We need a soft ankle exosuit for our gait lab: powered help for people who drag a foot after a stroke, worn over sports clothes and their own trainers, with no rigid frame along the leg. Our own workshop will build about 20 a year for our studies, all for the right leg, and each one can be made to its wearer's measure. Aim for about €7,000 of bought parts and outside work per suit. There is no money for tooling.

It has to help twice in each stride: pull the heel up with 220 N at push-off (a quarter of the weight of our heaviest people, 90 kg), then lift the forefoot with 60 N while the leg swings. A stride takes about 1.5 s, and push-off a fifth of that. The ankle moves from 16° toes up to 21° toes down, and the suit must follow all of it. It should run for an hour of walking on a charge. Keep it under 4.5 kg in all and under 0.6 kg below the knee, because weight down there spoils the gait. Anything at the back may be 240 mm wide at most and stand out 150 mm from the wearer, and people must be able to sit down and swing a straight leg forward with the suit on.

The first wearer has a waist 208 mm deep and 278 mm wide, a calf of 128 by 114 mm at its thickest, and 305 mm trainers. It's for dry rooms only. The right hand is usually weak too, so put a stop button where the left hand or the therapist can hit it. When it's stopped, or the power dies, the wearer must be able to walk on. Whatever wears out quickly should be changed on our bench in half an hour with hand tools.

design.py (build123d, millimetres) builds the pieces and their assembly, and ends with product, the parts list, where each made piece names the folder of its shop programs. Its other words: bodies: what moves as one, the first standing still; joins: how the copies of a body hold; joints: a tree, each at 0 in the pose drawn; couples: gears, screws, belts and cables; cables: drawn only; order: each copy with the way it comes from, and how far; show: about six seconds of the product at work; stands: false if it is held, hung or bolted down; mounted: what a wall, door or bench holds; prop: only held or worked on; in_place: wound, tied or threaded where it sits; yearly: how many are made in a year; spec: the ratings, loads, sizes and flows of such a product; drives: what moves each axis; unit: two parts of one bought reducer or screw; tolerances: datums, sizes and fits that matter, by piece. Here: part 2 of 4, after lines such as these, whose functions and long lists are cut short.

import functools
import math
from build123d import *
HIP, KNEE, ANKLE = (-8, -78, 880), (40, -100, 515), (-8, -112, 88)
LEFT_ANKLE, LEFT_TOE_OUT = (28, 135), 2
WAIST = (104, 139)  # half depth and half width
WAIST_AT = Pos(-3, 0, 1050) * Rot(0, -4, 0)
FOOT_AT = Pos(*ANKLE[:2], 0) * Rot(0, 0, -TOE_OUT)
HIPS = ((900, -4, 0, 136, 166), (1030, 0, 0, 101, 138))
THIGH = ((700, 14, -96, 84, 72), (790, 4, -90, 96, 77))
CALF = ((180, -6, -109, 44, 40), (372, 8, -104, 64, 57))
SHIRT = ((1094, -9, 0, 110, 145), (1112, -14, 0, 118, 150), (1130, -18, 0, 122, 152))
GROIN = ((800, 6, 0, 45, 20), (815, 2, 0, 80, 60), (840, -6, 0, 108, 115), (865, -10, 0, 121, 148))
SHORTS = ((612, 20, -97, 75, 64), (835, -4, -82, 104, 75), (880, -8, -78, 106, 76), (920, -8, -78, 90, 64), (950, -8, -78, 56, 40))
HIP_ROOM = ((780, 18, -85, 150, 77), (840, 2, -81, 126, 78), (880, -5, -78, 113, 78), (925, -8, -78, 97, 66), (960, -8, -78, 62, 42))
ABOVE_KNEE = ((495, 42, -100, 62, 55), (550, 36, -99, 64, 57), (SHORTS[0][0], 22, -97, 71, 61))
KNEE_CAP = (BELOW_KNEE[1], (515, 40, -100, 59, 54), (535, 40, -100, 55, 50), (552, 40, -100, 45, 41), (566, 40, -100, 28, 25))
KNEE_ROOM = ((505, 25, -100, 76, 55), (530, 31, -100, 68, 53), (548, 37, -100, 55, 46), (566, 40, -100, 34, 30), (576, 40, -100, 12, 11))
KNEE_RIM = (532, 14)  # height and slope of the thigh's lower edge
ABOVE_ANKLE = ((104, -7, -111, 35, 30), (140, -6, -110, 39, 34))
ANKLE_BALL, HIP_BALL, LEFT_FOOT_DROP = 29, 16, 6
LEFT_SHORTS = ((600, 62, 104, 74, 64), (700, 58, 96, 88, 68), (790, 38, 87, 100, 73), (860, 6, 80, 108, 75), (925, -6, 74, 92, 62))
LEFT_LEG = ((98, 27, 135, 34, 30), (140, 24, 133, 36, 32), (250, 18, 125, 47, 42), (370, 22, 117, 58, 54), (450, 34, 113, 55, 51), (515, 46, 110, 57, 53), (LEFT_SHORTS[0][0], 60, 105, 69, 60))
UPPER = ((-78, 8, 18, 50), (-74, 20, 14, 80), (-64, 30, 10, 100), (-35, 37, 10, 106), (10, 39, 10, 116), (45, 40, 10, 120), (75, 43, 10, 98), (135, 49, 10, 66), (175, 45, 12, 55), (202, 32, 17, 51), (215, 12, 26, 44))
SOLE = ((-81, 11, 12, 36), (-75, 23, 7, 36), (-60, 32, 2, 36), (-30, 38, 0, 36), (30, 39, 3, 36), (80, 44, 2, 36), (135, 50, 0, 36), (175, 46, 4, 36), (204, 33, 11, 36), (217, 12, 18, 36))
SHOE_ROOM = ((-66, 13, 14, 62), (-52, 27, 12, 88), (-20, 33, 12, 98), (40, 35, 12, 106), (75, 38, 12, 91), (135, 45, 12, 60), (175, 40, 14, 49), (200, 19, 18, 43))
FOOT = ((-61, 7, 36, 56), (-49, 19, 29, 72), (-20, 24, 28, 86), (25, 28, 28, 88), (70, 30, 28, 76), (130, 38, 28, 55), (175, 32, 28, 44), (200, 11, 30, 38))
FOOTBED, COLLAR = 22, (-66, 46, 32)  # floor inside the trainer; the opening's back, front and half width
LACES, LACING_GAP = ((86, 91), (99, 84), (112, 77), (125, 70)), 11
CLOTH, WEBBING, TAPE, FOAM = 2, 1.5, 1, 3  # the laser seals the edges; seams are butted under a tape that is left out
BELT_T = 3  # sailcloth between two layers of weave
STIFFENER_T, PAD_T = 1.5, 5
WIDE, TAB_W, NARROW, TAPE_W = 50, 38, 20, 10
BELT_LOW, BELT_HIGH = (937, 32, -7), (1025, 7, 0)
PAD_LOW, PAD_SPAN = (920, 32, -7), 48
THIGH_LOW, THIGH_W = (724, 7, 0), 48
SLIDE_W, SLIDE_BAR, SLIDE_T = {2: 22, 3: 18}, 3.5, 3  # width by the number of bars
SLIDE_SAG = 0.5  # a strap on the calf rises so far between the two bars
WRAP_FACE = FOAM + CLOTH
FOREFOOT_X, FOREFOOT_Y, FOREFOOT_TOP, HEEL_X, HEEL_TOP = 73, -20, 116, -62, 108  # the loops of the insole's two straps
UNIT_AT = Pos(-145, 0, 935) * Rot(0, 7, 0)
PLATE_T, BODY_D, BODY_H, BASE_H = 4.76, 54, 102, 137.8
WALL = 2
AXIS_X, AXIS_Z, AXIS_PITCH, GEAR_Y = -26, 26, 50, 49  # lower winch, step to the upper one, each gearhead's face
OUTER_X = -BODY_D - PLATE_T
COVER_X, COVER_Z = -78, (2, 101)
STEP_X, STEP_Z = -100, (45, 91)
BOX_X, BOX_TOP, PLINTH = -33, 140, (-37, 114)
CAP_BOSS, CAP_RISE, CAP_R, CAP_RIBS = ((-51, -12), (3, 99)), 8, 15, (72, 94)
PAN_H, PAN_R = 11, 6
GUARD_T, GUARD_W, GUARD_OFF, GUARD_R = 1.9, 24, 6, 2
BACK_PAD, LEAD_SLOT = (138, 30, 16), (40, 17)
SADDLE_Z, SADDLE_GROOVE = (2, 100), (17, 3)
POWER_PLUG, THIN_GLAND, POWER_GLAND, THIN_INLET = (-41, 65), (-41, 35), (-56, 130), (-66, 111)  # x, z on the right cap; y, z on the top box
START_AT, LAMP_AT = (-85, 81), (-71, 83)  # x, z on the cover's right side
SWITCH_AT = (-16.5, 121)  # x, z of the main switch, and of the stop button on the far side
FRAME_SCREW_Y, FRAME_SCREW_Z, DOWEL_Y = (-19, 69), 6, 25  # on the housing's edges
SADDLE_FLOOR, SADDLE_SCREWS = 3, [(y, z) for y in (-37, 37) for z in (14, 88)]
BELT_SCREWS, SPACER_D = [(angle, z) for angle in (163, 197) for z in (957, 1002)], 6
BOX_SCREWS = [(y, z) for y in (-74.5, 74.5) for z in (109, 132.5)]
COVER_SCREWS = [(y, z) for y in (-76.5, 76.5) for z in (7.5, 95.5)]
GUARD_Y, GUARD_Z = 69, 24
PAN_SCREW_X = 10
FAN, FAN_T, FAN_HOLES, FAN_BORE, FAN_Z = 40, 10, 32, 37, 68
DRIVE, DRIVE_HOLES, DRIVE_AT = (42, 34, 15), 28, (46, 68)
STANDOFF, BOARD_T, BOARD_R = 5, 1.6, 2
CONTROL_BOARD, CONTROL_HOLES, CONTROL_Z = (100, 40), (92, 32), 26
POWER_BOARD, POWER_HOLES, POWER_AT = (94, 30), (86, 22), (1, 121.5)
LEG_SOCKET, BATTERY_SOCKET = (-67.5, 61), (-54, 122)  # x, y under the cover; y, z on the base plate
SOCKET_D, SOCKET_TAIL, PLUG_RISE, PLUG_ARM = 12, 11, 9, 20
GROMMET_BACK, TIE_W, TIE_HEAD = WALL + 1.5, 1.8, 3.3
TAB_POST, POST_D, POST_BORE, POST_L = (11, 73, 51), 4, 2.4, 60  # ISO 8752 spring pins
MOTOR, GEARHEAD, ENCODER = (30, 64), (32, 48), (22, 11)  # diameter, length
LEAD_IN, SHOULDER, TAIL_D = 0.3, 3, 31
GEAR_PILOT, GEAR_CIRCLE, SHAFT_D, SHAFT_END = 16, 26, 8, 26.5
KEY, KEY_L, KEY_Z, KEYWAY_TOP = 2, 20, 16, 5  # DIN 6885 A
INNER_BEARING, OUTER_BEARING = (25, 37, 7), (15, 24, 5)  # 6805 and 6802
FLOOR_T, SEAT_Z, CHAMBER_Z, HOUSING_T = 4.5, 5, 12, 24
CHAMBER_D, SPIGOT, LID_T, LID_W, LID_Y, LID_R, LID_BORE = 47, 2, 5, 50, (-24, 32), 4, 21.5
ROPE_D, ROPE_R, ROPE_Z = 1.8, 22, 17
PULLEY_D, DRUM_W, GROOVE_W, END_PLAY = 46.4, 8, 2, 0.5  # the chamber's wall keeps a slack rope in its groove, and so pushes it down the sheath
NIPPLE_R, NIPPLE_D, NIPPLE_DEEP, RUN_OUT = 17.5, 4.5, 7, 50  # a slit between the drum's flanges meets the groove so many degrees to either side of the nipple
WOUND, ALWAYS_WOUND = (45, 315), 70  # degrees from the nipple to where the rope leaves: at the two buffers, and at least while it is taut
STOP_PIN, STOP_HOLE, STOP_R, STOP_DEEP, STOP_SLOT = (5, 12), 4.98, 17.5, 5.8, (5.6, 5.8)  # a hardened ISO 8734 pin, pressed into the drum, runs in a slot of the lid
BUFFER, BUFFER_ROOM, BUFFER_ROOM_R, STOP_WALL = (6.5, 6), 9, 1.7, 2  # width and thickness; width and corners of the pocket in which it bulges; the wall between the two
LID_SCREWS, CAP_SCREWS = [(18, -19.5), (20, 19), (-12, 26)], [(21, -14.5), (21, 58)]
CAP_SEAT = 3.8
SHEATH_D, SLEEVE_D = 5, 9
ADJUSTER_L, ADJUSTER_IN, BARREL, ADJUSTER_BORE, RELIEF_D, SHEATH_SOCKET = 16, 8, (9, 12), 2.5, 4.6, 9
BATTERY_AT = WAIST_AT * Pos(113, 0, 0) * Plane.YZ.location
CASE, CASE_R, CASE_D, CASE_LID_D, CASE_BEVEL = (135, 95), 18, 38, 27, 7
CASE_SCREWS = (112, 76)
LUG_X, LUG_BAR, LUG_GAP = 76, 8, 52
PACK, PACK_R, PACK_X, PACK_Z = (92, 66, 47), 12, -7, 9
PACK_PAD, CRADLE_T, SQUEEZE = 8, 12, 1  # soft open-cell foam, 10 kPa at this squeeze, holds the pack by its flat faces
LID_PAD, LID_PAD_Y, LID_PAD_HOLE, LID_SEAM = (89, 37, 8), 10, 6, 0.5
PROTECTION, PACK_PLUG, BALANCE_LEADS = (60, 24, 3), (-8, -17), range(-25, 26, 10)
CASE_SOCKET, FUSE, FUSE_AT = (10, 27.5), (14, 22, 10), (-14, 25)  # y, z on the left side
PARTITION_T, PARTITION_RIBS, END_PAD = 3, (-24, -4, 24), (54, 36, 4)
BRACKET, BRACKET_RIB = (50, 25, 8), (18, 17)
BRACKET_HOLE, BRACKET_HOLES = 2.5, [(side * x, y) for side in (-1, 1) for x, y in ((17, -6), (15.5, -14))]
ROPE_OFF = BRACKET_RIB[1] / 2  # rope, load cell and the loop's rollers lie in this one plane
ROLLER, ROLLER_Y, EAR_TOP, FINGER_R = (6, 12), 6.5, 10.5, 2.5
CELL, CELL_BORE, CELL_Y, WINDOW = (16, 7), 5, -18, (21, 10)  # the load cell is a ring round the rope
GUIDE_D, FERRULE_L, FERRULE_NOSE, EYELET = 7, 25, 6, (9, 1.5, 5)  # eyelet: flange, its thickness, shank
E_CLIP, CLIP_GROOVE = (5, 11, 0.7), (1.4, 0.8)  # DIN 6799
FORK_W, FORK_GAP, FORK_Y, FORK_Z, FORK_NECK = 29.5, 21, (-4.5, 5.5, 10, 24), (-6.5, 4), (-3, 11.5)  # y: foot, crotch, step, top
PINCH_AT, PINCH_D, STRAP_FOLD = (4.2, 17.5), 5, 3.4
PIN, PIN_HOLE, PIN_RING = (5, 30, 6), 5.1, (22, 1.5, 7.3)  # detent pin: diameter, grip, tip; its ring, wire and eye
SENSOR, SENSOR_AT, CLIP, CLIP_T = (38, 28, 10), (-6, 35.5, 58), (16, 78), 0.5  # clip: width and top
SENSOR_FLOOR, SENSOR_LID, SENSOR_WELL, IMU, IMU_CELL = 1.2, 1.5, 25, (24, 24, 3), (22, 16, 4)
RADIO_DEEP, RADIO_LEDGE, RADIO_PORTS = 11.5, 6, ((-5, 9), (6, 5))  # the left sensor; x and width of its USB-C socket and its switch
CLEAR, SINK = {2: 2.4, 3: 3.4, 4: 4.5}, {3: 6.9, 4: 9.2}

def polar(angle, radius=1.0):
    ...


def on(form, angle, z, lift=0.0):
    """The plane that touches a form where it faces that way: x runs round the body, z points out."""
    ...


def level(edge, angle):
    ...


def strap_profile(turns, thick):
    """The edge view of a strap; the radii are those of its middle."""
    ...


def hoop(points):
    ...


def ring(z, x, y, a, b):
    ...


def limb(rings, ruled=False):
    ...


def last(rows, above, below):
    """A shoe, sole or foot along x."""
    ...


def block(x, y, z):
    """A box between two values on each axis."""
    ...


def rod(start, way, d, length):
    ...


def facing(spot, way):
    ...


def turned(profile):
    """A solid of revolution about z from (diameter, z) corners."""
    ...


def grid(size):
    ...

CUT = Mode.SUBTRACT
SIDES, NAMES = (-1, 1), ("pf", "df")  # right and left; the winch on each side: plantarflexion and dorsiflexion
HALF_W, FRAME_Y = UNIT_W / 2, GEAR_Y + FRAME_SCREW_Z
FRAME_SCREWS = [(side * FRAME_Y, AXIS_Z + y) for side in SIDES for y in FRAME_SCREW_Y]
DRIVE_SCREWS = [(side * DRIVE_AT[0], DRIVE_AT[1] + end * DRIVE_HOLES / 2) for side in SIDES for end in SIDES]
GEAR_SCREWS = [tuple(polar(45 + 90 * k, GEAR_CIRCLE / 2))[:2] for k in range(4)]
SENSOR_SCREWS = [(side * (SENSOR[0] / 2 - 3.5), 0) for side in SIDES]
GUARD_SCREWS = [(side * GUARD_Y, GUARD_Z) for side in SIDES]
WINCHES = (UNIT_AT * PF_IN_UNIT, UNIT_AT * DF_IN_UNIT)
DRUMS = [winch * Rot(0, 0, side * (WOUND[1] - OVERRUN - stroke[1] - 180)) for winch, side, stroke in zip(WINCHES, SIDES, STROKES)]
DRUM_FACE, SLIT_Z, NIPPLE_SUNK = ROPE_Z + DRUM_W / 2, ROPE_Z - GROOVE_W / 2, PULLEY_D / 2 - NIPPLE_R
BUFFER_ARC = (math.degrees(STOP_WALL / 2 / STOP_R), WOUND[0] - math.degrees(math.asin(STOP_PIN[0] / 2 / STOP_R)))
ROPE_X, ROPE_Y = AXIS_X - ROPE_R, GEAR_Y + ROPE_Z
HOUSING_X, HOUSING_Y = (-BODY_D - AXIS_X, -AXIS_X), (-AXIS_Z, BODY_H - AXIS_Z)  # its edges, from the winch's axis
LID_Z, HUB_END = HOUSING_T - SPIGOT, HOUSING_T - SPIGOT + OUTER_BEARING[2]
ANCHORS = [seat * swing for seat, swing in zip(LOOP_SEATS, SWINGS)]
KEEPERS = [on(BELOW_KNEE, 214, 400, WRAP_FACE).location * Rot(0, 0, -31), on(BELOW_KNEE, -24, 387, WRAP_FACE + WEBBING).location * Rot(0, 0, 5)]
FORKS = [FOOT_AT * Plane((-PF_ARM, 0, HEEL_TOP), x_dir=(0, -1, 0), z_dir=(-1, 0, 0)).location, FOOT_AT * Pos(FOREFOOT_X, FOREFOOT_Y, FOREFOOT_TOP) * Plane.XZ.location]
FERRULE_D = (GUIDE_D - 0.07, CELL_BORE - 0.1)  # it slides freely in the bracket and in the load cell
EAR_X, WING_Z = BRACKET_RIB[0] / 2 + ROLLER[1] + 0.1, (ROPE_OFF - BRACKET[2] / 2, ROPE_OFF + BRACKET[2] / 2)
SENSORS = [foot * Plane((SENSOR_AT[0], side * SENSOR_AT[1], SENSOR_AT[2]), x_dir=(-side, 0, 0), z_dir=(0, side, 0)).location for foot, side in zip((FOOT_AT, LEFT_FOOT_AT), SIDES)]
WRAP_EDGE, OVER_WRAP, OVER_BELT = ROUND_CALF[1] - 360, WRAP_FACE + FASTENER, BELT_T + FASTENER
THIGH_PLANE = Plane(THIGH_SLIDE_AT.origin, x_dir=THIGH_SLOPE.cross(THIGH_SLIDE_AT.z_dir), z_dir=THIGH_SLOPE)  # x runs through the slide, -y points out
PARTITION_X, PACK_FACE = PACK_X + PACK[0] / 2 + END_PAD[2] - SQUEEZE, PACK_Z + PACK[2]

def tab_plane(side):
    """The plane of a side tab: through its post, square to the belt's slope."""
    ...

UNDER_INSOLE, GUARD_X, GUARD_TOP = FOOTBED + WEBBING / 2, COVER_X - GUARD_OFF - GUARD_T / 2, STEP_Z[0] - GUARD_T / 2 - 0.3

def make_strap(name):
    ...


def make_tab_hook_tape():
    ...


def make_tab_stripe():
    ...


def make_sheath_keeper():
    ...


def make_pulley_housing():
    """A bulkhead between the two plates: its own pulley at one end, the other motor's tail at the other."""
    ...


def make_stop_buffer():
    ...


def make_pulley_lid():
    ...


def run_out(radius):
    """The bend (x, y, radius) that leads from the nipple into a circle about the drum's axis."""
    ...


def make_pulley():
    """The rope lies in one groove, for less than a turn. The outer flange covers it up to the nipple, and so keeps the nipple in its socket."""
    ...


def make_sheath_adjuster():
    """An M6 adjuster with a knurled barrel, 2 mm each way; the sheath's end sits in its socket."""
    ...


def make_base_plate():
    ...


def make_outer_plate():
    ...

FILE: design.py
def cover_body(inset):
    """The stepped cover's outside, or with a wall's thickness the room in it."""
    (z0, z1), (s0, s1) = COVER_Z, STEP_Z
    with BuildPart(mode=Mode.PRIVATE) as body:
        with BuildSketch(Plane.XZ):
            Polygon((OUTER_X, z0 + inset), (OUTER_X, z1 - inset), (COVER_X + inset, z1 - inset), (COVER_X + inset, s1 - inset), (STEP_X + inset, s1 - inset), (STEP_X + inset, s0 + inset),
                    (COVER_X + inset, s0 + inset), (COVER_X + inset, z0 + inset), align=None)
        extrude(amount=HALF_W - inset, both=True)
        if not inset:
            fillet([edge for edge in body.edges() if edge.center().X < OUTER_X - 0.1], 1.2)
    return body.part


def make_rear_cover():
    with BuildPart() as cover:
        add(cover_body(0))
        add(cover_body(WALL), mode=CUT)
        for y, z in COVER_SCREWS:
            add(rod((OUTER_X, y, z), (-1, 0, 0), 9.4, OUTER_X - COVER_X - 1))
            add([rod((OUTER_X, y, z), (-1, 0, 0), CLEAR[3], 5), rod((OUTER_X - 4, y, z), (-1, 0, 0), 6.4, 20)], mode=CUT)
        for y, z in GUARD_SCREWS:
            add(rod((COVER_X + 1, y, z), (-1, 0, 0), 9, GUARD_OFF + 1))
            add(block((COVER_X + 1, COVER_X - GUARD_OFF), (y - 2, y + 2), (COVER_Z[0] + 1.5, z)))  # a rib behind the guard
            add(rod((COVER_X - GUARD_OFF, y, z), (1, 0, 0), 4, 6), mode=CUT)
        with BuildSketch(Plane.YZ.offset(STEP_X)):  # the fan's grille and screws
            with Locations((0, FAN_Z)):
                with GridLocations(0, 5, 1, 7):
                    Rectangle(FAN_BORE, 3)
                Circle(FAN_BORE / 2 - 0.5, mode=Mode.INTERSECT)
                with Locations(*grid((FAN_HOLES, FAN_HOLES))):
                    Circle(CLEAR[3] / 2)
        extrude(amount=WALL, mode=CUT)
        add([rod((LEG_SOCKET[0], side * LEG_SOCKET[1], COVER_Z[0]), (0, 0, 1), SOCKET_D + 0.3, WALL) for side in SIDES], mode=CUT)
        add([rod((x, -HALF_W, z), (0, 1, 0), d, WALL) for (x, z), d in ((START_AT, 7.3), (LAMP_AT, 6.3))], mode=CUT)
    return cover.part


def make_guard():
    """Shields a sensor plug from knocks."""
    with BuildPart() as guard:
        add(make_strap("guard"))
        add(rod((GUARD_X - 2, GUARD_Z, 0), (1, 0, 0), CLEAR[3], 4), mode=CUT)
    return guard.part


def make_top_box():
    floor = BODY_H + WALL + 0.5
    with BuildPart() as box:
        with BuildSketch(Plane.XZ):
            Polygon((PLATE_T, BODY_H), (PLATE_T, BOX_TOP), (BOX_X, BOX_TOP), (BOX_X, PLINTH[1] + 3), PLINTH, (PLINTH[0], floor), (-BODY_D, floor), (-BODY_D, BODY_H), align=None)
        extrude(amount=HALF_W, both=True)
        fillet([edge for edge in box.edges().group_by(Axis.Z)[-1] if edge.center().X < -1], 2)
        add([block((x - 1, x + 1), (4 - HALF_W, HALF_W - 4), (BOX_TOP, BOX_TOP + 1.5)) for x in range(BOX_X + 5, -2, 6)])
        add(block((BOX_X + WALL, 0), (WALL - HALF_W, HALF_W - WALL), (floor, BOX_TOP - WALL)), mode=CUT)
        add(block((0, PLATE_T), (WALL - HALF_W, HALF_W - WALL), (BODY_H, BOX_TOP - WALL)), mode=CUT)
        for y, z in BOX_SCREWS:
            add(block((-7, 0), (y - math.copysign(4, y), math.copysign(HALF_W - 1, y)), (z - 4.2, z + 4.2)))
            add(rod((0, y, z), (-1, 0, 0), 4, 6), mode=CUT)
        x, z = SWITCH_AT
        add(block((x - 6.5, x + 6.5), (-HALF_W, WALL - HALF_W), (z - 9.6, z + 9.6)), mode=CUT)  # cut-out of a 21 x 15 rocker switch
        add(rod((x, HALF_W, z), (0, -1, 0), 16.2, WALL), mode=CUT)
        add(rod((BOX_X, *POWER_GLAND), (1, 0, 0), 8.2, WALL), mode=CUT)
        add(rod((PLINTH[0], *THIN_INLET), (1, 0, 0), 15, BOX_X + WALL - PLINTH[0]))
        add([rod((PLINTH[0], *THIN_INLET), (1, 0, 0), 8.2, WALL), rod((PLINTH[0] + WALL, *THIN_INLET), (1, 0, 0), 12, 6)], mode=CUT)
    return box.part


def make_back_pad():
    """Between the top box and the wearer; the battery lead and its plug lie sunk in its slot."""
    with BuildPart() as pad:
        with BuildSketch():
            RectangleRounded(*BACK_PAD[:2], 4)
            with Locations(((BATTERY_SOCKET[0] + LEAD_SLOT[0]) / 2, 0)):
                SlotCenterToCenter(LEAD_SLOT[0] - BATTERY_SOCKET[0], LEAD_SLOT[1], mode=CUT)
        extrude(amount=BACK_PAD[2])
    return pad.part


def make_end_cap(holes=()):
    """In the winch's coordinates."""
    (back, front), (y0, y1), top = HOUSING_X, HOUSING_Y, HALF_W - GEAR_Y
    (x0, x1), (z0, z1) = CAP_BOSS
    with BuildPart() as cap:
        add(block((back + 0.2, front - 0.2), HOUSING_Y, (HOUSING_T, top)))
        with BuildSketch(Plane.XY.offset(top)) as boss:
            with Locations(((x0 + x1) / 2 - AXIS_X, (z0 + z1) / 2 - AXIS_Z)):
                RectangleRounded(x1 - x0, z1 - z0, CAP_R)
        extrude(amount=CAP_RISE)
        fillet(cap.edges().group_by(Axis.Z)[-1], 2.5)
        add([block((x1 - CAP_R - AXIS_X, front - 1), (z - AXIS_Z - 1, z - AXIS_Z + 1), (top, top + 1)) for z in CAP_RIBS])
        add(block(HOUSING_X, (y0 + 1.8, y1 - 1.8), (HOUSING_T, top - 1.6)), mode=CUT)
        with BuildSketch(Plane.XY.offset(top - WALL)):
            add(boss.sketch_local)
            offset(amount=-WALL)
        extrude(amount=CAP_RISE, mode=CUT)
        for (x, y), foot in zip(CAP_SCREWS, (HOUSING_T + LID_T, HOUSING_T)):
            add(rod((x, y, foot), (0, 0, 1), 9, top - foot))
            add([rod((x, y, foot), (0, 0, 1), CLEAR[3], 4), rod((x, y, foot + CAP_SEAT), (0, 0, 1), 6.4, 10)], mode=CUT)
        for (x, z), d in holes:
            add(rod((x - AXIS_X, z - AXIS_Z, top + CAP_RISE), (0, 0, -1), d, WALL), mode=CUT)
    return cap.part


def make_right_end_cap():
    return make_end_cap([(POWER_PLUG, SOCKET_D + 0.3), (THIN_GLAND, 8.2)])


def make_left_end_cap():
    return make_end_cap()


def make_belly_pan():
    with BuildPart() as pan:
        add(block((-BODY_D, -1), (-HALF_W, HALF_W), (-PAN_H, 0)))
        fillet(pan.edges().group_by(Axis.Z)[0], PAN_R)
        offset(amount=-WALL, openings=pan.faces().sort_by(Axis.Z)[-1])
        for side in SIDES:
            spot = (AXIS_X + PAN_SCREW_X, side * FRAME_Y)
            add(rod((*spot, 0), (0, 0, -1), 9.4, PAN_H - 1))
            add([rod((*spot, 0), (0, 0, -1), CLEAR[3], 4), rod((*spot, -3), (0, 0, -1), 6.4, PAN_H)], mode=CUT)
        with BuildSketch():
            with Locations(*[(ROPE_X - 3, side * ROPE_Y) for side in SIDES]):
                SlotCenterToCenter(6, 14)
            with Locations((AXIS_X, 0)):
                with GridLocations(0, 8, 1, 10):
                    SlotOverall(32, 3)  # the fan's air leaves here
        extrude(amount=-PAN_H, mode=CUT)
    return pan.part


def make_saddle():
    """Fills the wedge between the flat base plate and the small of the back."""
    into_unit = UNIT_AT.inverse()
    with BuildPart() as saddle:
        with BuildSketch(Plane.XZ):
            Polygon((PLATE_T, SADDLE_Z[0]), (30, SADDLE_Z[0]), (48, 20), (48, 72), (28, SADDLE_Z[1]), (PLATE_T, SADDLE_Z[1]), align=None)
        extrude(amount=HALF_W, both=True)
        with BuildSketch(Plane.YZ):  # windows
            with Locations((0, sum(SADDLE_Z) / 2)):
                RectangleRounded(60, 88, 5)
            for y, z, width, height in ((48, 44, 28, 24), (61, 89, 32, 14), (72, 15, 13, 18)):
                with Locations((-y, z), (y, z)):
                    RectangleRounded(width, height, 4)
        extrude(amount=60, mode=CUT)
        add(into_unit * Solid.make_loft([hoop([on(HIPS, a, z, BELT_T).origin for a in range(0, 360, 10)]) for z in (910, 1060)], True), mode=CUT)
        add(into_unit * WAIST_AT * limb([(z, 0, 0, *(half + WEBBING + 2.5 for half in WAIST)) for z in (-WIDE / 2 - 2, WIDE)]), mode=CUT)
        for y, z in SADDLE_SCREWS:
            add([rod((0, y, z), (1, 0, 0), CLEAR[4], 20), rod((PLATE_T + SADDLE_FLOOR, y, z), (1, 0, 0), 9.6, 50)], mode=CUT)
        for angle, z in BELT_SCREWS:
            add(into_unit * on(HIPS, angle, z, BELT_T).location * rod((0, 0, -1), (0, 0, 1), 5, 8.5), mode=CUT)
        for side in SIDES:
            post = into_unit * tab_plane(side).location
            add(post * block((-12, 60), (-side * 6, side * 40), (-TAB_W / 2 - 2, TAB_W / 2 + 2)), mode=CUT)
            add(post * rod((0, 0, -POST_L / 2 + 3), (0, 0, 1), POST_D, 90), mode=CUT)
            add(block((SADDLE_GROOVE[0], sum(SADDLE_GROOVE)), (side * (HALF_W - 1.5), side * HALF_W), SADDLE_Z), mode=CUT)
    return saddle.part


def make_board(size, holes):
    with BuildPart() as board:
        with BuildSketch():
            RectangleRounded(*size, BOARD_R)
            with Locations(*grid(holes)):
                Circle(1.6, mode=CUT)
        extrude(amount=BOARD_T)
    return board.part


def make_controller_board():
    return make_board(CONTROL_BOARD, CONTROL_HOLES)


def make_power_board():
    return make_board(POWER_BOARD, POWER_HOLES)


# ---- Battery
def case_outline(inset):
    with BuildSketch(mode=Mode.PRIVATE) as outline:
        RectangleRounded(CASE[0] - 2 * inset, CASE[1] - 2 * inset, CASE_R - inset)
    return outline.sketch


def case_posts():
    """The screw posts, each tied into its corner."""
    with BuildSketch(mode=Mode.PRIVATE) as posts:
        for x, y in grid(CASE_SCREWS):
            with Locations((x + math.copysign(5, x), y + math.copysign(5, y))):
                RectangleRounded(19, 19, 4.5)
        add(case_outline(1), mode=Mode.INTERSECT)
    return posts.sketch


def make_battery_case():
    behind, end_wall, crest = PARTITION_X + PARTITION_T, CASE[0] / 2 - WALL, PACK_FACE - SQUEEZE - 0.4
    with BuildPart() as case:
        extrude(case_outline(0), CASE_D)
        chamfer(case.edges().group_by(Axis.Z)[-1], LID_SEAM)
        extrude(Pos(0, 0, WALL) * case_outline(WALL), CASE_D, mode=CUT)
        extrude(case_posts(), CASE_D)
        with Locations(*[(x, y, CASE_D) for x, y in grid(CASE_SCREWS)]):
            Hole(2, 6.5)
        with BuildSketch(Plane.YZ.offset(PARTITION_X)):  # the partition rises into the lid, as high as the pack
            for width, height in ((CASE[1] - WALL, CASE_D), (PACK[1] - WALL, crest)):
                Rectangle(width, height, align=(Align.CENTER, Align.MIN))
        extrude(amount=PARTITION_T)
        with BuildSketch(*[Plane.XZ.offset(-y) for y in PARTITION_RIBS]):
            Polygon((behind, 0), (end_wall, 0), (end_wall, CASE_D), (behind, crest), align=None)
        extrude(amount=WALL / 2, both=True)
        for side in SIDES:  # lugs for 50 mm webbing
            with BuildSketch(Plane.XZ):
                with Locations((side * LUG_X, LUG_BAR / 2)):
                    RegularPolygon(LUG_BAR / 2, 8, major_radius=False, rotation=22.5)
            extrude(amount=LUG_GAP / 2, both=True)
            with BuildSketch(*[Plane.XZ.offset(end * (LUG_GAP / 2 + 2)) for end in SIDES]):
                Polygon(*[(side * x, z) for x, z in ((CASE[0] / 2 - 1, 0), (LUG_X + LUG_BAR / 2 + 0.5, 0), (LUG_X + LUG_BAR / 2 + 0.5, LUG_BAR + 1), (CASE[0] / 2 - 1, 14))][::side], align=None)
            extrude(amount=2, both=True)
        add(rod((CASE[0] / 2, *CASE_SOCKET), (-1, 0, 0), SOCKET_D + 0.3, WALL), mode=CUT)
    return case.part


def make_battery_lid():
    """Drawn in its place on the case."""
    top = CASE_D + CASE_LID_D
    with BuildPart() as lid:
        extrude(Pos(0, 0, CASE_D) * case_outline(0), CASE_LID_D)
        chamfer(lid.edges().group_by(Axis.Z)[-1], CASE_BEVEL)
        fillet(lid.edges().group_by(Axis.Z)[2], 8)
        chamfer(lid.edges().group_by(Axis.Z)[0], LID_SEAM)
        with BuildPart(mode=CUT) as room:
            extrude(Pos(0, 0, CASE_D) * case_outline(WALL), CASE_LID_D - WALL)
            chamfer(room.edges().group_by(Axis.Z)[-1], CASE_BEVEL - 0.8)
            extrude(Pos(0, 0, CASE_D) * case_posts(), CASE_LID_D, mode=CUT)
        with Locations(*[(x, y, top) for x, y in grid(CASE_SCREWS)]):
            CounterBoreHole(CLEAR[3] / 2, 3.1, CASE_LID_D - 11)
    return lid.part


def make_pack_pad():
    with BuildPart() as pad:
        with BuildSketch():
            RectangleRounded(PACK[0] - 4, PACK[1] - 4, PACK_R)
        extrude(amount=PACK_PAD)
    return pad.part


def make_lid_pad():
    with BuildPart() as pad:
        with BuildSketch():
            RectangleRounded(*LID_PAD[:2], 4)
            with Locations((0, 1.5 * LID_PAD_HOLE - LID_PAD[1] / 2)):
                Circle(LID_PAD_HOLE / 2, mode=CUT)
        extrude(amount=LID_PAD[2])
    return pad.part


def make_partition_pad():
    with BuildPart() as pad:
        with BuildSketch():
            RectangleRounded(*END_PAD[:2], 2)
        extrude(amount=END_PAD[2])
    return pad.part


def make_pack_cradle():
    """Two of these grip the pack beyond its middle, so that it stays when the lid is off."""
    with BuildPart() as cradle:
        with BuildSketch():
            add(case_outline(WALL))
            with Locations(*[(x + math.copysign(5, x), y + math.copysign(5, y)) for x, y in grid(CASE_SCREWS)]):
                RectangleRounded(19.5, 19.5, 4.5, mode=CUT)
            with Locations((PACK_X, 0)):
                RectangleRounded(PACK[0] - SQUEEZE, PACK[1] - SQUEEZE, PACK_R, mode=CUT)
            with Locations((PACK_X, PACK[1] / 2)):
                Rectangle(PROTECTION[0] + 2, 2 * PROTECTION[2] + 1, mode=CUT)
            with Locations((PARTITION_X, 0)):  # its arms end on the partition, beside the pad
                Rectangle(*CASE, align=(Align.MIN, Align.CENTER), mode=CUT)
                Rectangle(2 * PACK_R, END_PAD[0] + 2, mode=CUT)
        extrude(amount=CRADLE_T)
    return cradle.part


# ---- Anchors, forks and shoe sensors
def bracket_outline():
    half, height, foot = BRACKET[0] / 2, BRACKET[1], BRACKET_RIB[0] / 2
    with BuildSketch(mode=Mode.PRIVATE) as outline:
        with BuildLine():
            Polyline((-half, -2), (-half, EAR_TOP), (half, EAR_TOP), (half, -2))
            for side in SIDES:
                TangentArc((side * half, -2), (side * foot, -height), tangent=(0, -1))
            Line((-foot, -height), (foot, -height))
        make_face()
    return outline.sketch


def make_sheath_bracket():
    """The sheath pushes the ferrule down on the load cell; two screws free the bracket from the wrap's loop."""
    (width, height, thick), (rib, top) = BRACKET, BRACKET_RIB
    with BuildPart() as bracket:
        extrude(Pos(0, 0, WING_Z[0]) * bracket_outline(), thick, dir=(0, 0, 1))
        add(block((-rib / 2, rib / 2), (-height, EAR_TOP), (0, top)))
        with BuildSketch():
            with Locations((0, CELL_Y + WINDOW[1] / 2)):
                RectangleRounded(*WINDOW, FINGER_R)
            with Locations(*[(side * (rib / 2 + EAR_X) / 2, EAR_TOP) for side in SIDES]):
                RectangleRounded(EAR_X - rib / 2, 2 * EAR_TOP, FINGER_R)
            with Locations(*BRACKET_HOLES):
                Circle(BRACKET_HOLE / 2)
        extrude(amount=top, mode=CUT)
        add(rod((0, -height, ROPE_OFF), (0, 1, 0), GUIDE_D, height + EAR_TOP), mode=CUT)
        add(rod((-rib / 2, ROLLER_Y, ROPE_OFF), (1, 0, 0), 3, rib), mode=CUT)
        add([rod((side * EAR_X, ROLLER_Y, ROPE_OFF), (side, 0, 0), CLEAR[3], width / 2 - EAR_X) for side in SIDES], mode=CUT)
    return bracket.part


def make_ferrule():
    """Slides in the bracket; z = 0 is the shoulder that bears on the load cell."""
    (body, nose), socket, (land, groove) = FERRULE_D, SHEATH_D + 0.2, CLIP_GROOVE
    with BuildPart() as ferrule:
        add(turned([(ADJUSTER_BORE, -FERRULE_NOSE), (nose - 2 * LEAD_IN, -FERRULE_NOSE), (nose, LEAD_IN - FERRULE_NOSE), (nose, 0), (body, 0), (body, land), (E_CLIP[0], land), (E_CLIP[0], land + groove), (body, land + groove),
                    (body, FERRULE_L), (socket, FERRULE_L), (socket, FERRULE_L - SHEATH_SOCKET), (ADJUSTER_BORE, FERRULE_L - SHEATH_SOCKET)]))
    return ferrule.part


def fork_outline():
    half, gap, (foot, crotch, step, top) = FORK_W / 2, FORK_GAP / 2, FORK_Y
    with BuildSketch(mode=Mode.PRIVATE) as outline:
        Polygon((-half, foot), (-gap, foot), (-gap, crotch), (gap, crotch), (gap, foot), (half, foot), (half, step - 1), (FORK_NECK[1], top), (FORK_NECK[0], top), (-half, step - 1), align=None)
        fillet(outline.vertices().group_by(Axis.Y)[0], 1)
        fillet([corner for corner in outline.vertices() if corner.Y > 0], FINGER_R)
    return outline.sketch


def pinch_path(top):
    """The rope's way down the fork, round the pinch screw and up again."""
    x, y = PINCH_AT
    with BuildLine(mode=Mode.PRIVATE) as path:
        Line((0, top), (0, y))
        CenterArc(PINCH_AT, x, 180, 180)
        Line((2 * x, y), (2 * x, top))
    return path.wire()


def make_rope_fork():
    """A detent pin shuts it through the strap's loop. A spring washer wedges the bare rope into a groove, in line with the pin, at the length that suits the wearer."""
    beyond = FORK_Y[3] + 1
    with BuildPart() as fork:
        extrude(Pos(0, 0, FORK_Z[0]) * fork_outline(), FORK_Z[1] - FORK_Z[0], dir=(0, 0, 1))
        add(block((-FORK_W, FORK_W), FORK_Y[2:], (0, FORK_Z[1])), mode=CUT)
        with BuildSketch(Plane.XZ.offset(-beyond)):
            Rectangle(ROPE_D, ROPE_D, rotation=45)
        sweep(path=pinch_path(beyond), mode=CUT)
        with Locations(PINCH_AT):
            Hole(PINCH_D / 2)
        add(rod((-FORK_W / 2, 0, 0), (1, 0, 0), PIN_HOLE, FORK_W), mode=CUT)
    return fork.part


def sensor_shell(deep, floor):
    with BuildPart(mode=Mode.PRIVATE) as shell:
        with BuildSketch():
            RectangleRounded(*SENSOR[:2], 3)
        extrude(amount=deep - SENSOR_LID)
        with BuildSketch(Plane.XY.offset(floor)):
            Rectangle(SENSOR_WELL, SENSOR_WELL)
        extrude(amount=deep, mode=CUT)
        add([rod((x, y, deep), (0, 0, -1), 1.7, 8) for x, y in SENSOR_SCREWS], mode=CUT)
    return shell.part


def make_sensor_case():
    with BuildPart() as case:
        add(sensor_shell(SENSOR[2], SENSOR_FLOOR))
        add(rod((10, SENSOR[1] / 2 - 2, 5), (0, 1, 0), 2.8, 3), mode=CUT)
    return case.part


def make_radio_sensor_case():
    """The module lies on ledges, clear of its cell; its socket and switch face the ground."""
    with BuildPart() as case:
        add(sensor_shell(RADIO_DEEP, RADIO_LEDGE))
        with BuildSketch(Plane.XY.offset(SENSOR_FLOOR)):
            Rectangle(SENSOR_WELL, IMU_CELL[1] + 3)
        extrude(amount=RADIO_LEDGE, mode=CUT)
        add([block((x - width / 2 - 0.3, x + width / 2 + 0.3), (-SENSOR[1] / 2, -SENSOR_WELL / 2), (RADIO_LEDGE, RADIO_DEEP)) for x, width in RADIO_PORTS], mode=CUT)
    return case.part


def make_sensor_lid():
    with BuildPart() as lid:
        with BuildSketch():
            RectangleRounded(*SENSOR[:2], 3)
            with Locations(*SENSOR_SCREWS):
                Circle(CLEAR[2] / 2, mode=CUT)
        extrude(amount=SENSOR_LID)
    return lid.part


# ---- The wearer
def make_trunk():
    pad_room = lambda a: -(STIFFENER_T + PAD_T) * min(max((PAD_SPAN + 22 - abs(a - 180)) / 18, 0), 1)
    angles = [a % 360 for a in range(90, 450, 15)]
    belted = [hoop([on(HIPS, a, level(edge, a), pad_room(a)).origin for a in angles]) for edge in (PAD_LOW, BELT_HIGH)]
    waist = [WAIST_AT * ring(z, 0, 0, *WAIST) for z in (3 - WIDE / 2, WIDE / 2 + 1)]
    with BuildPart() as trunk:
        add(Solid.make_loft([*(ring(*r) for r in GROIN), *belted, *waist, *(ring(*r) for r in SHIRT)], True))
        add(limb(HIP_ROOM, True), mode=CUT)
        add(limb(LEFT_SHORTS))
        with Locations((HIP[0], 0, HIP[2])):
            Sphere(HIP_BALL)
    return trunk.part


def make_left_leg():
    with BuildPart() as leg:
        add(limb(LEFT_LEG))
        with Locations((*LEFT_ANKLE, ANKLE[2] - LEFT_FOOT_DROP)):
            Sphere(ANKLE_BALL, mode=CUT)
    return leg.part


def make_thigh():
    """The strap sinks a little into the inner side, and presses the sheaths into the outer one."""
    angles = range(90, 450, 15)
    lift = lambda a, out: -(SLEEVE_D + 1) * min(max((62 - abs(a - 243)) / 30, 0), 1) + 2 * out * max(polar(a).Y + 0.3, 0)
    strapped = [hoop([on(THIGH, a, level(THIGH_LOW, a) + z, lift(a, out)).origin for a in angles]) for z, out in ((-3, 1), (-0.2, 0), (THIGH_W + 0.2, 0), (THIGH_W + 3, 1))]
    with BuildPart() as thigh:
        add(Solid.make_loft([ring(*SHORTS[0]), *strapped, *(ring(*r) for r in SHORTS[1:])], True))
        with Locations((HIP[0], 0, HIP[2])):
            Sphere(HIP_BALL - 0.2, mode=CUT)
    return thigh.part


def make_knee():
    with BuildPart() as knee:
        add(limb(ABOVE_KNEE))
        split(bisect_by=Plane((*KNEE[:2], KNEE_RIM[0])).rotated((0, KNEE_RIM[1], 0)))
        add(limb(KNEE_ROOM, True), mode=CUT)
    return knee.part


def make_shank():
    with BuildPart() as shank:
        add(limb((*ABOVE_ANKLE, *CALF, *KNEE_CAP), True))
        with Locations(ANKLE):
            Sphere(ANKLE_BALL + 0.2, mode=CUT)
    return shank.part


def make_foot():
    with BuildPart() as foot:
        add(last(FOOT, 2.2, 3))
        with Locations((0, 0, ANKLE[2])):
            Sphere(ANKLE_BALL)
    return foot.part

def make_sole():
    with BuildPart() as sole:
        add(last(SOLE, 6, 3))
        split(bisect_by=Plane.XY.offset(FOOTBED), keep=Keep.BOTTOM)
    return sole.part


def make_trainer():
    back, front, half = COLLAR
    with BuildPart() as trainer:
        add(last(UPPER, 2.6, 5))
        add(last(SHOE_ROOM, 2.6, 5), mode=CUT)
        split(bisect_by=Plane.XY.offset(FOOTBED))
        with BuildSketch(Plane.XY.offset(FOOTBED)):
            with Locations(((back + front) / 2, 0)):
                RectangleRounded(front - back, 2 * half, 24)
            with Locations((FOREFOOT_X, FOREFOOT_Y)):
                Rectangle(NARROW + 0.6, LACING_GAP)  # the gap beside the tongue, where the forefoot strap comes up
        extrude(amount=150, mode=CUT)
        with BuildSketch(Plane((front + 1, 0, 108)).rotated((0, 4, 0))):  # tongue
            RectangleRounded(6, 40, 2.5)
        extrude(amount=22)
        add([rod((x, -18, z - 1), (0, 1, 0), 5, 36) for x, z in LACES])
        for side in SIDES:  # dents in the padding, from a sensor and its clip
            x, y, z = SENSOR_AT
            across_case, across_clip = ((x - width / 2 - 0.2, x + width / 2 + 0.2) for width in (SENSOR[0], CLIP[0]))
            add([block(across_case, (side * y, side * 60), (z - SENSOR[1] / 2, z + SENSOR[1] / 2)), block(across_clip, (side * (y - CLIP_T), side * 60), (z - 10, 99)),
                 block(across_clip, (side * 20, side * 60), (CLIP[1] - 1, 99)), block(across_clip, (side * 20, side * (half + 1.5)), (z - 8, z + 3))], mode=CUT)
    return trainer.part


# ---- Bought parts
@functools.cache
def make_screw(kind, d, length):
    """ISO 7380 button head, ISO 10642 countersunk or ISO 4762 cap screw."""
    tip = [(0, -length), (0.76 * d, -length), (d, 0.12 * d - length)]
    top = {"button": 0.55 * d, "sunk": 0, "cap": d}[kind]
    head = {"button": [(d, 0), (1.9 * d, 0), (1.9 * d, 0.1 * d), (1.5 * d, 0.35 * d), (0.8 * d, top)], "sunk": [(d, -0.62 * d), (2.24 * d, 0)], "cap": [(d, 0), (1.5 * d + 1, 0), (1.5 * d + 1, top)]}[kind]
    with BuildPart() as screw:
        add(turned([*tip, *head, (0, top)]))
        with BuildSketch(Plane.XY.offset(top)):
            RegularPolygon(0.32 * d, 6, major_radius=False)
        extrude(amount=-0.4 * d, mode=CUT)
    return screw.part


@functools.cache
def make_round(*profile):
    with BuildPart() as part:
        add(turned(profile))
    return part.part


def make_tube(outside, bore, low, high):
    return make_round((bore, low), (outside, low), (outside, high), (bore, high))


def make_dowel(d, length):
    """ISO 2338"""
    return make_round((0, 0), (0.8 * d, 0), (d, 0.1 * d), (d, length - 0.1 * d), (0.8 * d, length), (0, length))


@functools.cache
def make_nut(d, flats, height):
    with BuildPart() as nut:
        with BuildSketch():
            RegularPolygon(flats / 2, 6, major_radius=False)
            Circle(d / 2, mode=CUT)
        extrude(amount=height)
    return nut.part


def make_standoff():
    with BuildPart() as standoff:
        with BuildSketch():
            RegularPolygon(2.75, 6, major_radius=False)
        extrude(amount=STANDOFF)
        add(rod((0, 0, 0), (0, 0, -1), 3, 4))
        add(rod((0, 0, STANDOFF), (0, 0, -1), 3, 4.2), mode=CUT)
    return standoff.part


def make_gearhead_case():
    d, length = GEARHEAD
    with BuildPart() as case:
        add(turned([(12, -length), (d, -length), (d, -0.5), (d - 1, 0), (GEAR_PILOT - 0.03, 0), (GEAR_PILOT - 0.03, 1.6), (GEAR_PILOT - 0.8, 2), (10.1, 2), (10.1, -12), (26, -12), (26, 4 - length), (12, 4 - length)]))
        add([rod((x, y, 0), (0, 0, -1), 3, 7) for x, y in GEAR_SCREWS], mode=CUT)
    return case.part


def make_gearhead_output():
    """The three planet carriers and the shaft."""
    length = GEARHEAD[1]
    with BuildPart() as output:
        add(turned([(8.4, 4.5 - length), (25.6, 4.5 - length), (25.6, -12.2), (10, -12.2), (10, SEAT_Z), (SHAFT_D - 0.01, SEAT_Z), (SHAFT_D - 0.01, SHAFT_END - 0.4), (SHAFT_D - 0.8, SHAFT_END),
                    (4, SHAFT_END), (4, SHAFT_END - 9), (0, SHAFT_END - 9), (0, 14 - length), (8.4, 14 - length)]))
        with BuildSketch(Plane((SHAFT_D / 2 - 1.2, 0, KEY_Z), x_dir=(0, 0, 1), z_dir=(1, 0, 0))):
            SlotOverall(KEY_L, KEY)
        extrude(amount=KEY, mode=CUT)
    return output.part


def make_key():
    with BuildPart() as key:
        with BuildSketch(Plane((0, 0, 0), x_dir=(0, 0, 1), z_dir=(1, 0, 0))):
            SlotOverall(KEY_L, KEY)
        extrude(amount=KEY)
    return key.part


def make_motor_stator():
    d, length = MOTOR
    return make_round((5.1, 0), (d, 0), (d, 0.5 - length), (d - 1, -length), (5.1, -length), (5.1, 7 - length), (16, 7 - length), (16, -7), (5.1, -7))


def make_motor_rotor():
    """Magnet, shaft and sun pinion."""
    length = MOTOR[1]
    return make_round((0, 13), (8, 13), (8, 5), (5, 5), (5, -7.3), (15, -7.3), (15, 7.3 - length), (5, 7.3 - length), (5, -length - 6), (0, -length - 6))


def make_encoder():
    d, length = ENCODER
    return make_round((5.4, 0), (d, 0), (d, 1 - length), (d - 2, -length), (0, -length), (0, -7), (5.4, -7))


def make_wound_rope():
    """The nipple swaged on the rope's end, and what never leaves the groove in walking."""
    x, y, bend = run_out(ROPE_R)
    with BuildPart() as rope:
        with BuildLine():
            Line((NIPPLE_R, 0), (NIPPLE_R, y))
            CenterArc((x, y), bend, 0, RUN_OUT)
            CenterArc((0, 0), ROPE_R, RUN_OUT, ALWAYS_WOUND - RUN_OUT)
        with BuildSketch(Plane((NIPPLE_R, 0, 0), z_dir=(0, 1, 0))):
            Circle(ROPE_D / 2)
        sweep()
        with Locations((NIPPLE_R, 0)):
            Cylinder(NIPPLE_D / 2 - 0.05, NIPPLE_DEEP - 1)
    return rope.part


def make_rope_tail():
    """The rope's plain end, turned back round the pinch screw."""
    top = FORK_Y[3]
    with BuildPart() as tail:
        with BuildSketch(Plane.XZ.offset(-top)):
            Circle(ROPE_D / 2)
        sweep(path=pinch_path(top))
        add(rod((2 * PINCH_AT[0], top, 0), (0, 1, 0), ROPE_D + 1, 5))  # a cap against fraying
    return tail.part


def make_detent_pin():
    d, grip, tip = PIN
    with BuildPart() as pin:
        add(turned([(0, -grip - tip), (d - 1.5, -grip - tip), (d, 0.75 - grip - tip), (d, 0), (8, 0), (8, 2), (d, 2), (d, 9.2), (d - 1.6, 10), (0, 10)]))
        add([block((side * 1.5, side * d), (-d, d), (2, 10)) for side in SIDES], mode=CUT)
        add(rod((-d, 0, PIN_RING[2]), (1, 0, 0), 2.4, 2 * d), mode=CUT)
        with Locations((d / 2 - 0.55, 0, -grip - 1)):
            Sphere(1)
    return pin.part


def make_pin_ring():
    outside, wire, eye = PIN_RING
    with BuildPart() as loop:
        with Locations(Pos(0, 0, eye + (outside - wire) / 2) * Rot(90, 0, 0)):
            Torus((outside - wire) / 2, wire / 2)
    return loop.part


def make_e_clip():
    groove, outside, thick = E_CLIP
    with BuildPart() as clip:
        with BuildSketch():
            Circle(outside / 2)
            Circle(groove / 2, mode=CUT)
            Rectangle(outside, 0.82 * groove, align=(Align.MIN, Align.CENTER), mode=CUT)
        extrude(amount=thick)
    return clip.part


def make_eyelet():
    """Bell-mouthed, so that the rope may leave at 25 degrees to any side; z = 0 is the bracket's foot."""
    flange, thick, shank = EYELET
    with BuildPart() as eyelet:
        add(turned([(ADJUSTER_BORE, -shank), (GUIDE_D - 0.1, -shank), (GUIDE_D - 0.1, 0), (flange, 0), (flange, thick), (ADJUSTER_BORE, thick)]))
        fillet(eyelet.edges().group_by(Axis.Z)[-1].sort_by(SortBy.RADIUS)[0], 3)
    return eyelet.part


def make_load_cell():
    d, height = CELL
    return make_round((CELL_BORE, 0), (d, 0), (d, height - 0.5), (d / 2, height - 0.5), (d / 2, height), (CELL_BORE, height))


def make_radio_module():
    with BuildPart() as module:
        add(make_slab(*IMU, 1))
        add([block((x - width / 2, x + width / 2), (-SENSOR[1] / 2, 4 - IMU[1] / 2), (0, IMU[2] + 0.2)) for x, width in RADIO_PORTS])
        with BuildSketch(Plane.XZ.offset(SENSOR[1] / 2)):
            with Locations((RADIO_PORTS[0][0], IMU[2] / 2 + 0.1)):
                SlotOverall(8.3, 2.5)  # USB-C
        extrude(amount=-6, mode=CUT)
    return module.part


def make_servo_drive():
    length, width, height = DRIVE
    with BuildPart() as drive:
        add(block((-length / 2, length / 2), (-width / 2, width / 2), (0, 4)))
        add(block((-length / 2, length / 2), (6.5 - width / 2, width / 2 - 6.5), (4, height - 5)))
        add([block((side * (length / 2 - 7), side * (length / 2 - 1)), (-9, 9), (height - 5, height)) for side in SIDES])  # power and signal headers
        with Locations(*[(0, side * DRIVE_HOLES / 2, 4) for side in SIDES]):
            Hole(CLEAR[3] / 2, 4)
    return drive.part


def make_fan_frame():
    with BuildPart() as frame:
        with BuildSketch():
            RectangleRounded(FAN, FAN, 3.4)
            Circle(FAN_BORE / 2, mode=CUT)
            with Locations(*grid((FAN_HOLES, FAN_HOLES))):
                Circle(1.5, mode=CUT)
        extrude(amount=FAN_T)
        with BuildSketch(Plane.XY.offset(FAN_T)):
            Circle(10.5)
            Rectangle(FAN - 1, 3)
            Rectangle(3, FAN - 1)
        extrude(amount=-2)
    return frame.part


def make_fan_rotor():
    with BuildPart() as rotor:
        add(rod((0, 0, 0.6), (0, 0, 1), 21, 7.2))
        with PolarLocations(13.8, 7):
            with Locations(Pos(0, 0, 4.2) * Rot(35, 0, 0)):
                Box(7.6, 9, 0.8)
    return rotor.part


def make_socket():
    """Push-pull panel socket with its nut's thread; the panel's face is z = 0."""
    return make_round((0, -SOCKET_TAIL - 2), (7, -SOCKET_TAIL - 2), (7, -SOCKET_TAIL), (SOCKET_D, -SOCKET_TAIL), (SOCKET_D, 0), (14, 0), (14, 1.5), (9, 1.5), (9, -7), (0, -7))


def make_plug():
    """Keyed elbow plug; its lead leaves along x."""
    with BuildPart() as plug:
        add(turned([(0, -7), (9, -7), (9, 1.5), (12, 1.5), (12, PLUG_RISE + 4.5), (10, PLUG_RISE + 5.5), (0, PLUG_RISE + 5.5)]))
        add(rod((0, 0, PLUG_RISE), (1, 0, 0), 9.5, PLUG_ARM - 7))
        add(rod((0, 0, PLUG_RISE), (1, 0, 0), 7.5, PLUG_ARM))
    return plug.part


def make_grommet(bore):
    """For an 8.2 mm hole in a wall below z = 0."""
    return make_round((bore, 2.5), (10, 2.5), (12, 1.2), (12, 0), (8.2, 0), (8.2, -WALL), (11, -WALL), (11, -GROMMET_BACK), (bore, -GROMMET_BACK))


def make_cable_tie(lead):
    """Drawn tight round a lead, behind the wall or grommet at z = 0; it takes a pull off the plugs."""
    with BuildPart() as tie:
        with Locations((0, 0, -TIE_HEAD / 2)):
            Cylinder(lead / 2 + 0.9, TIE_W)
            with Locations(((lead + TIE_HEAD) / 2, 0)):
                Box(TIE_HEAD - 0.4, TIE_HEAD, TIE_HEAD)
            Cylinder(lead / 2, TIE_W, mode=CUT)
    return tie.part


def make_shoe_clip():
    """Goes over the trainer's collar; the crook of its inner leg bites into the padding."""
    crown, inner = CLIP[1] - SENSOR_AT[2], COLLAR[2] - SENSOR_AT[1]
    turns = [(-CLIP_T / 2, -10, 0), (-CLIP_T / 2 - 1.5, crown - 1.5, 1.5), (inner + 1.2, crown - 1.4, 1.4), (inner + 0.8, 3, 1), (inner + 0.25, -1, -1), (inner - 1, -6, 0)]
    with BuildPart() as clip:
        extrude(Plane.ZY * strap_profile(turns, CLIP_T), CLIP[0] / 2, both=True)
    return clip.part


def make_main_switch():
    with BuildPart() as switch:
        add([block((-10.5, 10.5), (-7.5, 7.5), (0, 2)), block((-9.5, 9.5), (-6.35, 6.35), (-11, 0))])
        add([block((side * 3.1, side * 3.9), (-2.4, 2.4), (-17, -11)) for side in SIDES])
        add([block((side * 9.5, side * 10.1), (-2, 2), (-WALL - 2, -WALL)) for side in SIDES])
        with BuildSketch(Plane.XZ):
            Polygon((-8.3, 2), (8.3, 2), (8.3, 5), (0, 3), (-8.3, 3), align=None)
        extrude(amount=5, both=True)
    return switch.part


def make_stop_button_body():
    return make_round((0, -34), (12, -34), (12, -28), (16, -28), (16, 0), (20, 0), (20, 5), (12.1, 5), (12.1, -6), (0, -6))


def make_stop_button_head():
    return make_round((0, -2), (12, -2), (12, 13), (26, 15), (30, 19), (30, 22), (24, 26), (0, 27))


def make_panel_part(d, rise):
    """A small button or lamp with a bezel."""
    return make_round((0, -10), (d, -10), (d, 0), (d + 2, 0), (d + 2, 1), (d - 2, 1), (d - 2, rise), (0, rise))


@functools.cache
def make_slab(length, width, height, radius):
    with BuildPart() as slab:
        with BuildSketch():
            RectangleRounded(length, width, radius)
        extrude(amount=height)
    return slab.part


@functools.cache
def make_slide(webbing, bars=2):
    """A slide for that width of webbing, which lies along x."""
    pitch = (SLIDE_W[bars] - SLIDE_BAR) / (bars - 1)
    with BuildPart() as slide:
        with BuildSketch():
            RectangleRounded(SLIDE_W[bars], webbing + 7, 3)
            with GridLocations(pitch, 0, bars - 1, 1):
                RectangleRounded(pitch - SLIDE_BAR, webbing + 1, 1, mode=CUT)
        extrude(amount=SLIDE_T)
        chamfer(slide.edges().group_by(Axis.Z)[-1], 0.7)
    return slide.part


# ---- Where the pieces sit
def unit(spot, way=(0, 0, 1), x=None):
    return UNIT_AT * Plane(spot, z_dir=way, x_dir=x).location


def both(*places):
    """The same places on the PF winch and on the DF winch."""
    return [winch * place for winch in WINCHES for place in places]


def up(z):
    return Pos(0, 0, z)


BACK, FORE, RIGHT, LEFT, DOWN = (-1, 0, 0), (1, 0, 0), (0, -1, 0), (0, 1, 0), (0, 0, -1)
MOTOR_AT = up(-GEARHEAD[1])
SUNK = {d: (SINK[d] - 2.24 * d) / 2 for d in SINK}  # how far a countersunk head lies under the face
CONTROL_AT, POWER_BOARD_AT = unit((OUTER_X - STANDOFF, 0, CONTROL_Z), BACK, RIGHT), unit((-STANDOFF, *POWER_AT), BACK, RIGHT)
BOARD_HOLES = [board * Pos(x, y) for board, holes in ((CONTROL_AT, CONTROL_HOLES), (POWER_BOARD_AT, POWER_HOLES)) for x, y in grid(holes)]
DRIVES = [unit((OUTER_X, side * DRIVE_AT[0], DRIVE_AT[1]), BACK, (0, side, 0)) for side in SIDES]
FAN_AT = unit((STEP_X + WALL, 0, FAN_Z), FORE, LEFT)
CAP_FACE = -HALF_W - CAP_RISE
SOCKETS = [unit((PLATE_T, *BATTERY_SOCKET), FORE, LEFT), unit((POWER_PLUG[0], CAP_FACE, POWER_PLUG[1]), RIGHT, BACK),
           *[unit((LEG_SOCKET[0], side * LEG_SOCKET[1], COVER_Z[0]), DOWN, (0, -side, 0)) for side in SIDES], BATTERY_AT * Plane((CASE[0] / 2, *CASE_SOCKET), x_dir=(0, -1, 0), z_dir=(1, 0, 0)).location]
SOCKET_PANELS = (PLATE_T, WALL, WALL, WALL, WALL)
POWER_GROMMET, THIN_GROMMET = unit((BOX_X, *POWER_GLAND), BACK), unit((THIN_GLAND[0], CAP_FACE, THIN_GLAND[1]), RIGHT)
INLET_GROMMET = unit((PLINTH[0], *THIN_INLET), BACK, RIGHT)
FUSE_HOLDER_AT = BATTERY_AT * Plane((CASE[0] / 2 - WALL, *FUSE_AT), x_dir=(0, 1, 0), z_dir=(-1, 0, 0)).location
TIES = [grommet * up(-GROMMET_BACK) for grommet in (POWER_GROMMET, THIN_GROMMET, INLET_GROMMET)]
MAIN_SWITCH_AT, STOP_AT = unit((SWITCH_AT[0], -HALF_W, SWITCH_AT[1]), RIGHT, (0, 0, 1)), unit((SWITCH_AT[0], HALF_W, SWITCH_AT[1]), LEFT)
START_BUTTON_AT, STATUS_LAMP_AT = (unit((x, -HALF_W, z), RIGHT) for x, z in (START_AT, LAMP_AT))
ANTENNA_AT = unit((STEP_X + 11, 52, STEP_Z[1] - WALL), DOWN, LEFT)
ADJUSTERS = [unit((ROPE_X, side * ROPE_Y, ADJUSTER_IN - ADJUSTER_L), DOWN, LEFT) for side in SIDES]
FERRULES = [anchor * Plane((0, CELL_Y + CELL[1], ROPE_OFF), x_dir=DOWN, z_dir=LEFT).location for anchor in ANCHORS]
EYELETS = [anchor * facing((0, -BRACKET[1], ROPE_OFF), RIGHT) for anchor in ANCHORS]
ROLLERS = [anchor * facing((0, ROLLER_Y, ROPE_OFF), (side, 0, 0)) for anchor in ANCHORS for side in SIDES]
PINS = [fork * Plane((FORK_W / 2, 0, 0), x_dir=(0, 0, 1), z_dir=FORE).location for fork in FORKS]
TAB_TAPES = [tab_plane(-1).location, tab_plane(1).location * Rot(180, 0, 0)]
SENSOR_TOPS = [at * up(deep) for at, deep in zip(SENSORS, (SENSOR[2], RADIO_DEEP))]
BELT_SEATS = [on(HIPS, angle, z).location * Rot(180, 0, 0) for angle, z in BELT_SCREWS]
WIDE_SLIDE = THIGH_PLANE.location * Rot(90, 0, 0)
WAIST_TAPES = [WAIST_AT, WAIST_AT * Rot(180, 0, 0)]
KEEPER_SEATS = [at * Rot(90, 0, 0) * Pos(0, WEBBING / 2, 0) for at in KEEPERS]
FOREFOOT_AT = FOOT_AT * Plane.YZ.offset(FOREFOOT_X).location
BUFFERS = both(*[Rot(0, 0, side * sum(BUFFER_ARC) / 2) * up(LID_Z + STOP_SLOT[1] - BUFFER[1]) for side in SIDES])
PACK_AT = BATTERY_AT * Pos(PACK_X, 0)
SMALL_SLIDES = [on(CALF, 306, 345, WRAP_FACE + WEBBING - SLIDE_SAG).location, on(CALF, 222, 280, WRAP_FACE).location, on(HIPS, 28, 999, BELT_T + WEBBING).location, on(CALF, 96, 275, OVER_WRAP + WEBBING - SLIDE_SAG).location]
SIDE_SLIDE = on(CALF, 262, 310, WRAP_FACE).location * Rot(0, 0, 84)

if __name__ == "__main__":
    guard, housing, lid, pulley, adjuster, wound_rope = make_guard(), make_pulley_housing(), make_pulley_lid(), make_pulley(), make_sheath_adjuster(), make_wound_rope()
    gearhead, output, key, encoder, standoff, drive, plug = make_gearhead_case(), make_gearhead_output(), make_key(), make_encoder(), make_standoff(), make_servo_drive(), make_plug()
    bracket, ferrule, cell, e_clip, eyelet, keeper = make_sheath_bracket(), make_ferrule(), make_load_cell(), make_e_clip(), make_eyelet(), make_sheath_keeper()
    fork, rope_tail, detent_pin, pin_ring, cradle, tab_hook_tape, tab_stripe = make_rope_fork(), make_rope_tail(), make_detent_pin(), make_pin_ring(), make_pack_cradle(), make_tab_hook_tape(), make_tab_stripe()
    sensor_lid, clip, foot, sole, trainer = make_sensor_lid(), make_shoe_clip(), make_foot(), make_sole(), make_trainer()
    assembly = Compound(children=[
        UNIT_AT * Plane.YZ.location * make_base_plate(),  # Base plate-1
        UNIT_AT * Plane.YZ.offset(OUTER_X).location * make_outer_plate(),  # Outer plate-1
        *[at * housing for at in WINCHES],  # Pulley housing
        *[at * lid for at in WINCHES],  # Pulley lid
        *[at * make_stop_buffer() for at in BUFFERS],  # Stop buffer
        *[at * pulley for at in DRUMS],  # Pulley
        *[at * Pos(-STOP_R, 0, DRUM_FACE - STOP_DEEP) * make_dowel(*STOP_PIN) for at in DRUMS],  # Stop pin
        *[at * up(ROPE_Z) * Rot(flip, 0, 0) * wound_rope for at, flip in zip(DRUMS, (0, 180))],  # Wound rope
        *[at * gearhead for at in WINCHES],  # Gearhead case
        *[at * output for at in DRUMS],  # Gearhead output
        *[at * make_motor_stator() for at in both(MOTOR_AT)],  # Motor stator
        *[at * make_motor_rotor() for at in both(MOTOR_AT)],  # Motor rotor
        *[at * encoder for at in both(MOTOR_AT * up(-MOTOR[1]))],  # Motor encoder
        *[at * Pos(SHAFT_D / 2 - 1.2, 0, KEY_Z) * key for at in DRUMS],  # Shaft key
        *[at * make_tube(INNER_BEARING[1], 29, 0, INNER_BEARING[2]) for at in both(up(SEAT_Z + END_PLAY))],  # Housing bearing outer ring
        *[at * make_tube(28.8, INNER_BEARING[0], 0, INNER_BEARING[2]) for at in both(up(SEAT_Z + END_PLAY))],  # Housing bearing inner ring
        *[at * make_tube(OUTER_BEARING[1], 18.1, 0, OUTER_BEARING[2]) for at in both(up(LID_Z - END_PLAY))],  # Lid bearing outer ring
        *[at * make_tube(17.9, OUTER_BEARING[0], 0, OUTER_BEARING[2]) for at in both(up(LID_Z - END_PLAY))],  # Lid bearing inner ring
        *[at * make_tube(12, 4.3, 0, 1) for at in both(up(HUB_END))],  # Pulley washer
        *[at * make_screw("button", 4, 8) for at in both(up(HUB_END + 1))],  # Pulley screw with thread lock
        *[at * make_screw("sunk", 3, 10) for at in both(*[Pos(x, y, FLOOR_T - SUNK[3]) for x, y in GEAR_SCREWS])],  # Gearhead screw with thread lock
        *[at * make_screw("sunk", 3, 10) for at in both(*[Pos(x, y, HOUSING_T + LID_T - SUNK[3]) for x, y in LID_SCREWS])],  # Lid screw
        *[at * make_dowel(3, 8) for at in both(facing((HOUSING_X[1] - 5, DOWEL_Y, FRAME_SCREW_Z), FORE))],  # Dowel
        *[unit((x, y, z), way) * make_screw("sunk", 4, 10) for x, way in ((PLATE_T - SUNK[4], FORE), (OUTER_X + SUNK[4], BACK)) for y, z in FRAME_SCREWS],  # Frame screw
        *[at * adjuster for at in ADJUSTERS],  # Sheath adjuster
        *[at * up(ADJUSTER_IN - ADJUSTER_L) * make_nut(6, 10, 3) for at in ADJUSTERS],  # Lock nut
        *[at * up(-STANDOFF) * standoff for at in BOARD_HOLES],  # Standoff
        CONTROL_AT * make_controller_board(),  # Controller board-1
        POWER_BOARD_AT * make_power_board(),  # Power board-1
        *[at * up(BOARD_T) * make_screw("button", 3, 5) for at in BOARD_HOLES],  # Board screw
        *[at * drive for at in DRIVES],  # Servo drive
        *[unit((OUTER_X - 4, y, z), BACK) * make_screw("button", 3, 8) for y, z in DRIVE_SCREWS],  # Drive screw
        UNIT_AT * make_rear_cover(),  # Rear cover-1
        *[unit((OUTER_X - 4, y, z), BACK) * make_screw("button", 3, 8) for y, z in COVER_SCREWS],  # Cover screw
        FAN_AT * make_fan_frame(),  # Fan frame-1
        FAN_AT * make_fan_rotor(),  # Fan rotor-1
        *[unit((STEP_X, y, FAN_Z + z), BACK) * make_screw("button", 3, 8) for y, z in grid((FAN_HOLES, FAN_HOLES))],  # Fan screw
        START_BUTTON_AT * make_panel_part(7, 3),  # Start button-1
